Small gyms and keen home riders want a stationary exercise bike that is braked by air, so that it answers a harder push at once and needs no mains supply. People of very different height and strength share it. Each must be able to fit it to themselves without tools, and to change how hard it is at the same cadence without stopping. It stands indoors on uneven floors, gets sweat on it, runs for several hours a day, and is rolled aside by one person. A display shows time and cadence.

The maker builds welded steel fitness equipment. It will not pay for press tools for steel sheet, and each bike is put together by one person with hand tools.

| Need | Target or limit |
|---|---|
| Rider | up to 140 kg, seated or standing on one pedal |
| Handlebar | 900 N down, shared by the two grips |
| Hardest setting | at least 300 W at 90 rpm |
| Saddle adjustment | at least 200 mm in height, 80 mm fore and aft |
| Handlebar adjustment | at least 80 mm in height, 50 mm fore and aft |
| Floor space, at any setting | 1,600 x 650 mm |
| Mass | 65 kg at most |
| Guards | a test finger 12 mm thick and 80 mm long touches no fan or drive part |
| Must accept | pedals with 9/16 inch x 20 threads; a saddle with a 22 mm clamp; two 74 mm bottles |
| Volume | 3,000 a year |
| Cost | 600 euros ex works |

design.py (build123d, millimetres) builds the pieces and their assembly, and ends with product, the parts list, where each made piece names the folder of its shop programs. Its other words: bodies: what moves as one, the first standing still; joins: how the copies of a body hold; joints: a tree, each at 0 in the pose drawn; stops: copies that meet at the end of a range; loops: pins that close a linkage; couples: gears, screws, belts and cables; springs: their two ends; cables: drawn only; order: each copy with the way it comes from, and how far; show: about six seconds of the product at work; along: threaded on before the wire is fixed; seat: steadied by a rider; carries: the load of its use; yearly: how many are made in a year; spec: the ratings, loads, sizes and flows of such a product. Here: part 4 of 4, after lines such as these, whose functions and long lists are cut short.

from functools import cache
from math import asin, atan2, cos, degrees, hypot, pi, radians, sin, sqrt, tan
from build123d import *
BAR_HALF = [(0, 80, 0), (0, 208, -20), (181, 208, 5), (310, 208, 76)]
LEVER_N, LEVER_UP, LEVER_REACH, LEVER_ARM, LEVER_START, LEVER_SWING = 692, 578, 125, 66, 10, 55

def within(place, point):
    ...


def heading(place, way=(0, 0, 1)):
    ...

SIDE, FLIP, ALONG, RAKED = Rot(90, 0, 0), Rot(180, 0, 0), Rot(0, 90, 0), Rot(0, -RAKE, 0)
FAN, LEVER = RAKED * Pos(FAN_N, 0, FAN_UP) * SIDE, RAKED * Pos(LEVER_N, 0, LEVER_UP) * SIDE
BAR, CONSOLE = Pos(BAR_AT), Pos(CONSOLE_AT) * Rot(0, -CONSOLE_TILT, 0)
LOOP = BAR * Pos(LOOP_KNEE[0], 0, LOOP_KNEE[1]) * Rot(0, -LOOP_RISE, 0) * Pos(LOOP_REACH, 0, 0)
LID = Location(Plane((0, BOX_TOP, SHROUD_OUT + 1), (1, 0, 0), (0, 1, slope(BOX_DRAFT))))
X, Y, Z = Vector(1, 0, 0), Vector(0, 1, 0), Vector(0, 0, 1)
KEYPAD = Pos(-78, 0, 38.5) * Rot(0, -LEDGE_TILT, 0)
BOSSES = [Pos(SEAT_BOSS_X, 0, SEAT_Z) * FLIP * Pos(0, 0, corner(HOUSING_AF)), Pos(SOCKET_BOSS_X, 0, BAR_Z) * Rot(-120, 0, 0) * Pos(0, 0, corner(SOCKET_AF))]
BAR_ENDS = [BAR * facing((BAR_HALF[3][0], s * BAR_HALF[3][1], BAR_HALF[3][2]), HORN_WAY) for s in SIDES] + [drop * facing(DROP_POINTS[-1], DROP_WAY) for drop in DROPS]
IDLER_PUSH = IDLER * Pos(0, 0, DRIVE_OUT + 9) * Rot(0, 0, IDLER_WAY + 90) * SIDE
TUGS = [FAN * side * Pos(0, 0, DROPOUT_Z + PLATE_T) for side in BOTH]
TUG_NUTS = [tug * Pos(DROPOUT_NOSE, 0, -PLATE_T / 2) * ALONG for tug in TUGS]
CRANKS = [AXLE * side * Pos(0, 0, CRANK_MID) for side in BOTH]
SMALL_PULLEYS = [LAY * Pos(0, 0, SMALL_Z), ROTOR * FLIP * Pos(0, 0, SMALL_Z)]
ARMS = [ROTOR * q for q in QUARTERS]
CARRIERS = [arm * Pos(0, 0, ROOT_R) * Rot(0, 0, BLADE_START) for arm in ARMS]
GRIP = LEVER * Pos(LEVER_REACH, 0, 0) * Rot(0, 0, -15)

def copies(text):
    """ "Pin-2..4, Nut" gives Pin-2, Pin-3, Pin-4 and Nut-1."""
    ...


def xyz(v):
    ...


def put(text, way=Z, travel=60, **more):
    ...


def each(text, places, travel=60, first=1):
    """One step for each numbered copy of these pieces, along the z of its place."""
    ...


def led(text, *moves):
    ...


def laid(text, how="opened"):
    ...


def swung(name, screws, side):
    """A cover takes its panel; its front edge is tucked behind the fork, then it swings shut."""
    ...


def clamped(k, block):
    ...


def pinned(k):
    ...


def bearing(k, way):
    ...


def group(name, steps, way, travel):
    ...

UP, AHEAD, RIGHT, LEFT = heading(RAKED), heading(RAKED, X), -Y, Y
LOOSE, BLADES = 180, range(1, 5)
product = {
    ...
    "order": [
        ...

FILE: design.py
        bearing(2, LEFT), laid("Circlip-1"),
        *group("lay pulley", [put("Layshaft"), put("Flange-2", LEFT), bearing(3, RIGHT), *[put(text, LEFT) for text in ("Large pulley-2", "Limiter-7..12", "Pulley screw-7..12")]], LEFT, 250),
        bearing(4, RIGHT), laid("Circlip-2"), put("Key-1", RIGHT, 100),
        *group("freewheel", [put("Small pulley-1"), put("Freewheel", LEFT), put("Key-2", RIGHT), put("Set screw-1", heading(SMALL_PULLEYS[0], X))], RIGHT, 150), laid("Circlip-3"),
        laid("First belt", "wound"),  # an endless belt, slid onto its pulleys

        *group("tensioner", [put("Tension screw"), put("Tension nut", IDLER_PUSH * FLIP)], heading(IDLER_PUSH), 40), put("Idler spacer", RIGHT, 150), put("Idler, Idler hub", RIGHT, 150), put("Idler bolt", RIGHT, 150), led("Locknut M8-3", LEFT * 18, X * 200),
        led("Rocker", LEFT * 110, AHEAD * 300), put("Rocker screw", AHEAD, 300), led("Rocker nut", -AHEAD * 6, LEFT * 70, AHEAD * 300),
        *group("fan", [
            put("Hub"), put("Fan bearing outer-1, Fan bearing inner-1", RIGHT), put("Fan bearing outer-2, Fan bearing inner-2", LEFT), put("Drive pin-1..2", RIGHT),
            put("Belt guide", LEFT), put("Small pulley-2", LEFT), put("Key-3", LEFT), put("Set screw-2", heading(SMALL_PULLEYS[1], X)),
            put("Fan axle", RIGHT, 220), laid("Axle circlip"), put("Width nut", LEFT),
            *group("collector", [put("Collector"), put("Shift bearing outer, Shift bearing inner", RIGHT), put("Shift collar", RIGHT), put("Shift pin", -AHEAD), laid("Circlip-4")], RIGHT, 100),
            *each("Link", ARMS), *each("Link screw", ARMS), *each("Root washer", ARMS), *each("Spindle", ARMS),
            *[step for k, place in zip(BLADES, CARRIERS) for step in group(f"carrier {k}", [put(f"Carrier-{k}"), put(f"Blade bush-{2 * k - 1}, Blade pin-{k}", place * FLIP), put(f"Blade bush-{2 * k}", place)], heading(place), 80)],
            *each("Spindle washer", ARMS), *each("Spindle bolt", ARMS, 100),
            *[put(text, heading(place, Y)) for k, place in zip(BLADES, CARRIERS) for text in (f"Blade-{k}", f"Blade screw-{4 * k - 3}..{4 * k}")],
            put("Right shroud", RIGHT, 150), put("Left shroud", LEFT, 150), put("Rim screw-1..3", RIGHT, 130)], AHEAD, 500),
        laid("Second belt", "wound"),  # endless: hung on the fan's pulley before the shroud is shut, and slid onto the large pulley here
        *each("Tug", TUGS), *each("Tug washer", TUG_NUTS), *each("Tug nut", TUG_NUTS), *each("Axle nut", TUGS), put("Tab screw-1..4", RIGHT), put("Tab screw-5..8", LEFT),
        put("Stop pin", RIGHT, 120), put("Friction washer-1", RIGHT, 120),
        *group("lever", [put("Lever boss"), put("Long arm", LEFT), put("Short arm", -UP), put("Grip bar", AHEAD), put("Lever bush-1", LEFT), put("Lever bush-2", RIGHT), put("Knob", RIGHT, 100), put("Knob screw-1..2", heading(GRIP, -X))], RIGHT, 150),
        *[put(name, RIGHT, 100) for name in copies("Friction washer-2, Washer M10-1, Disc spring-1..5")], put("Lever bolt", RIGHT, 160), put("Locknut M10-2", LEFT, 120),
        put("Eye spacer-1", RIGHT), put("Eye spacer-3", RIGHT),
        *group("rod", [put("Pitch rod"), put("Jam nut-1", UP), put("Jam nut-2", -UP), put("Rod eye-1, Rod ball-1", UP), put("Rod eye-2, Rod ball-2", -UP)], RIGHT, 120),
        put("Eye spacer-2, Eye spacer-4", RIGHT), put("Top eye bolt", RIGHT), led("Locknut M10-1", LEFT * 16, AHEAD * 60 + UP * 20), put("Low eye bolt", -AHEAD), put("Jam nut-3", AHEAD),
        *group("hub cover", [put("Right hub cover"), put("Lid insert-1..4", FAN * LID)], RIGHT, 150), put("Left hub cover", LEFT, 100), put("Hub cover screw-1..2", RIGHT, 120), put("Hub cover screw-3..4", LEFT), led("Lid", heading(FAN * LID) * 3, AHEAD * 150, RIGHT * 150), put("Lid screw-1..4", FAN * LID, 30),
        *swung("Right", "Panel screw-1..10", 1), *swung("Left", "Panel screw-11..20", -1), put("Cover screw-1..4", RIGHT, 120), put("Cover screw-5..8", LEFT, 120),
        put("Right crank", RIGHT), put("Left crank", LEFT), *[step for name in ("Crank washer", "Crank bolt", "Crank cap") for step in each(name, CRANKS)],
        put("Right pedal, Right pedal spindle", RIGHT), put("Left pedal, Left pedal spindle", LEFT),
        *group("seat post", [
            put("Seat housing"), put("Seat post", -UP), put("Slide boss", -Z), put("Sleeve-1", -X), put("Sleeve-2", X), put("Seat slide", -X, 330), put("Hex cap-1", -X), put("Hex cap-2", X),
            put("Stub", Z), put("Stub pin", LEFT), *clamped(1, "Short block-1"), put("Seat cover", -UP, 330), put("Post collar-1", -UP, 280), put("Glide-1", -UP), put("Glide pin-1", RIGHT)], UP, 300),
        put("Seat cover screw", UP, 30), put("Saddle, Saddle clamp"),
        *pinned(1),
        *group("bar post", [put("Bar slide"), put("Bar post", -UP), led("Cable bush-4", Z * 8, -X * 60), put("Hex cap-3", -X), put("Hex cap-4", X), put("Coupler-1", -UP, 100), put("Post collar-2", -UP, 170), put("Glide-2", -UP), put("Glide pin-2", RIGHT)], UP, 150),
        *pinned(2),
        *group("handlebar", [
            put("Socket"), put("Socket boss", BOSSES[1]), put("Riser"), put("Stem"), put("Bar"), put("Loop", X, 100), put("Drop-1..2", -Z), put("Holder tab", -heading(LOOP, X), 20), put("Console plate", CONSOLE),
            put("Sleeve-3", -X), put("Sleeve-4", X), *each("Bar plug", BAR_ENDS)], X, 180),
        put("Stop screw", -Z), led("Cable bush-2", Z * 8, X * 40, RIGHT * 300), *clamped(2, "Short block-2"), put("Bottle holder", LOOP * FLIP, 100), put("Holder screw-1..2", LOOP, 40),
        *group("console", [put("Console front"), put("Keypad", CONSOLE * KEYPAD), put("Display", CONSOLE * FLIP), put("USB socket, Board", CONSOLE * FLIP),
                           *group("console back", [put("Console back"), put("Cable bush-3", CONSOLE * FLIP), put("Cell holder", CONSOLE), *[put(text, CONSOLE * FLIP) for text in ("Cell-1..2", "Cell door", "Door screw-1..2")]], -heading(CONSOLE), 60)], heading(CONSOLE), 60),
        *[led(f"Console screw-{k}", heading(CONSOLE) * -26, heading(CONSOLE, X) * 40, way * 300) for k, way in ((1, RIGHT), (2, LEFT))], put("Console screw-3..4", CONSOLE * FLIP, 30), led("Coupler-2", RIGHT * 400),
    ],
    "show": [
        {"move": {"cranks": 360, "right pedal": -360, "left pedal": -360}, "seconds": 2.5, "steady": True},
        {"move": {"pitch lever": LEVER_SWING}, "seconds": 1},
        {"move": {"cranks": 720, "right pedal": -720, "left pedal": -720}, "seconds": 3, "steady": True},
    ],
    "carries": [{"on": ["Saddle-1"], "newtons": 1570}],
    "seat": "Saddle-1",
    "spec": {"size": [1385, 565, 1290], "grams": 59000, "volts": 3, "work": [{"drive": "pitch lever", "by": "hand", "out": "blade 1", "travel": 69}],
             "loads": [{"on": "Right pedal-1", "newtons": 1570, "way": [0, 0, -1]}, {"on": "Bar-1", "newtons": 1000, "way": [0, 0, -1], "at": xyz(within(BAR, (BAR_HALF[2][0], 0, 0)))}]},
}
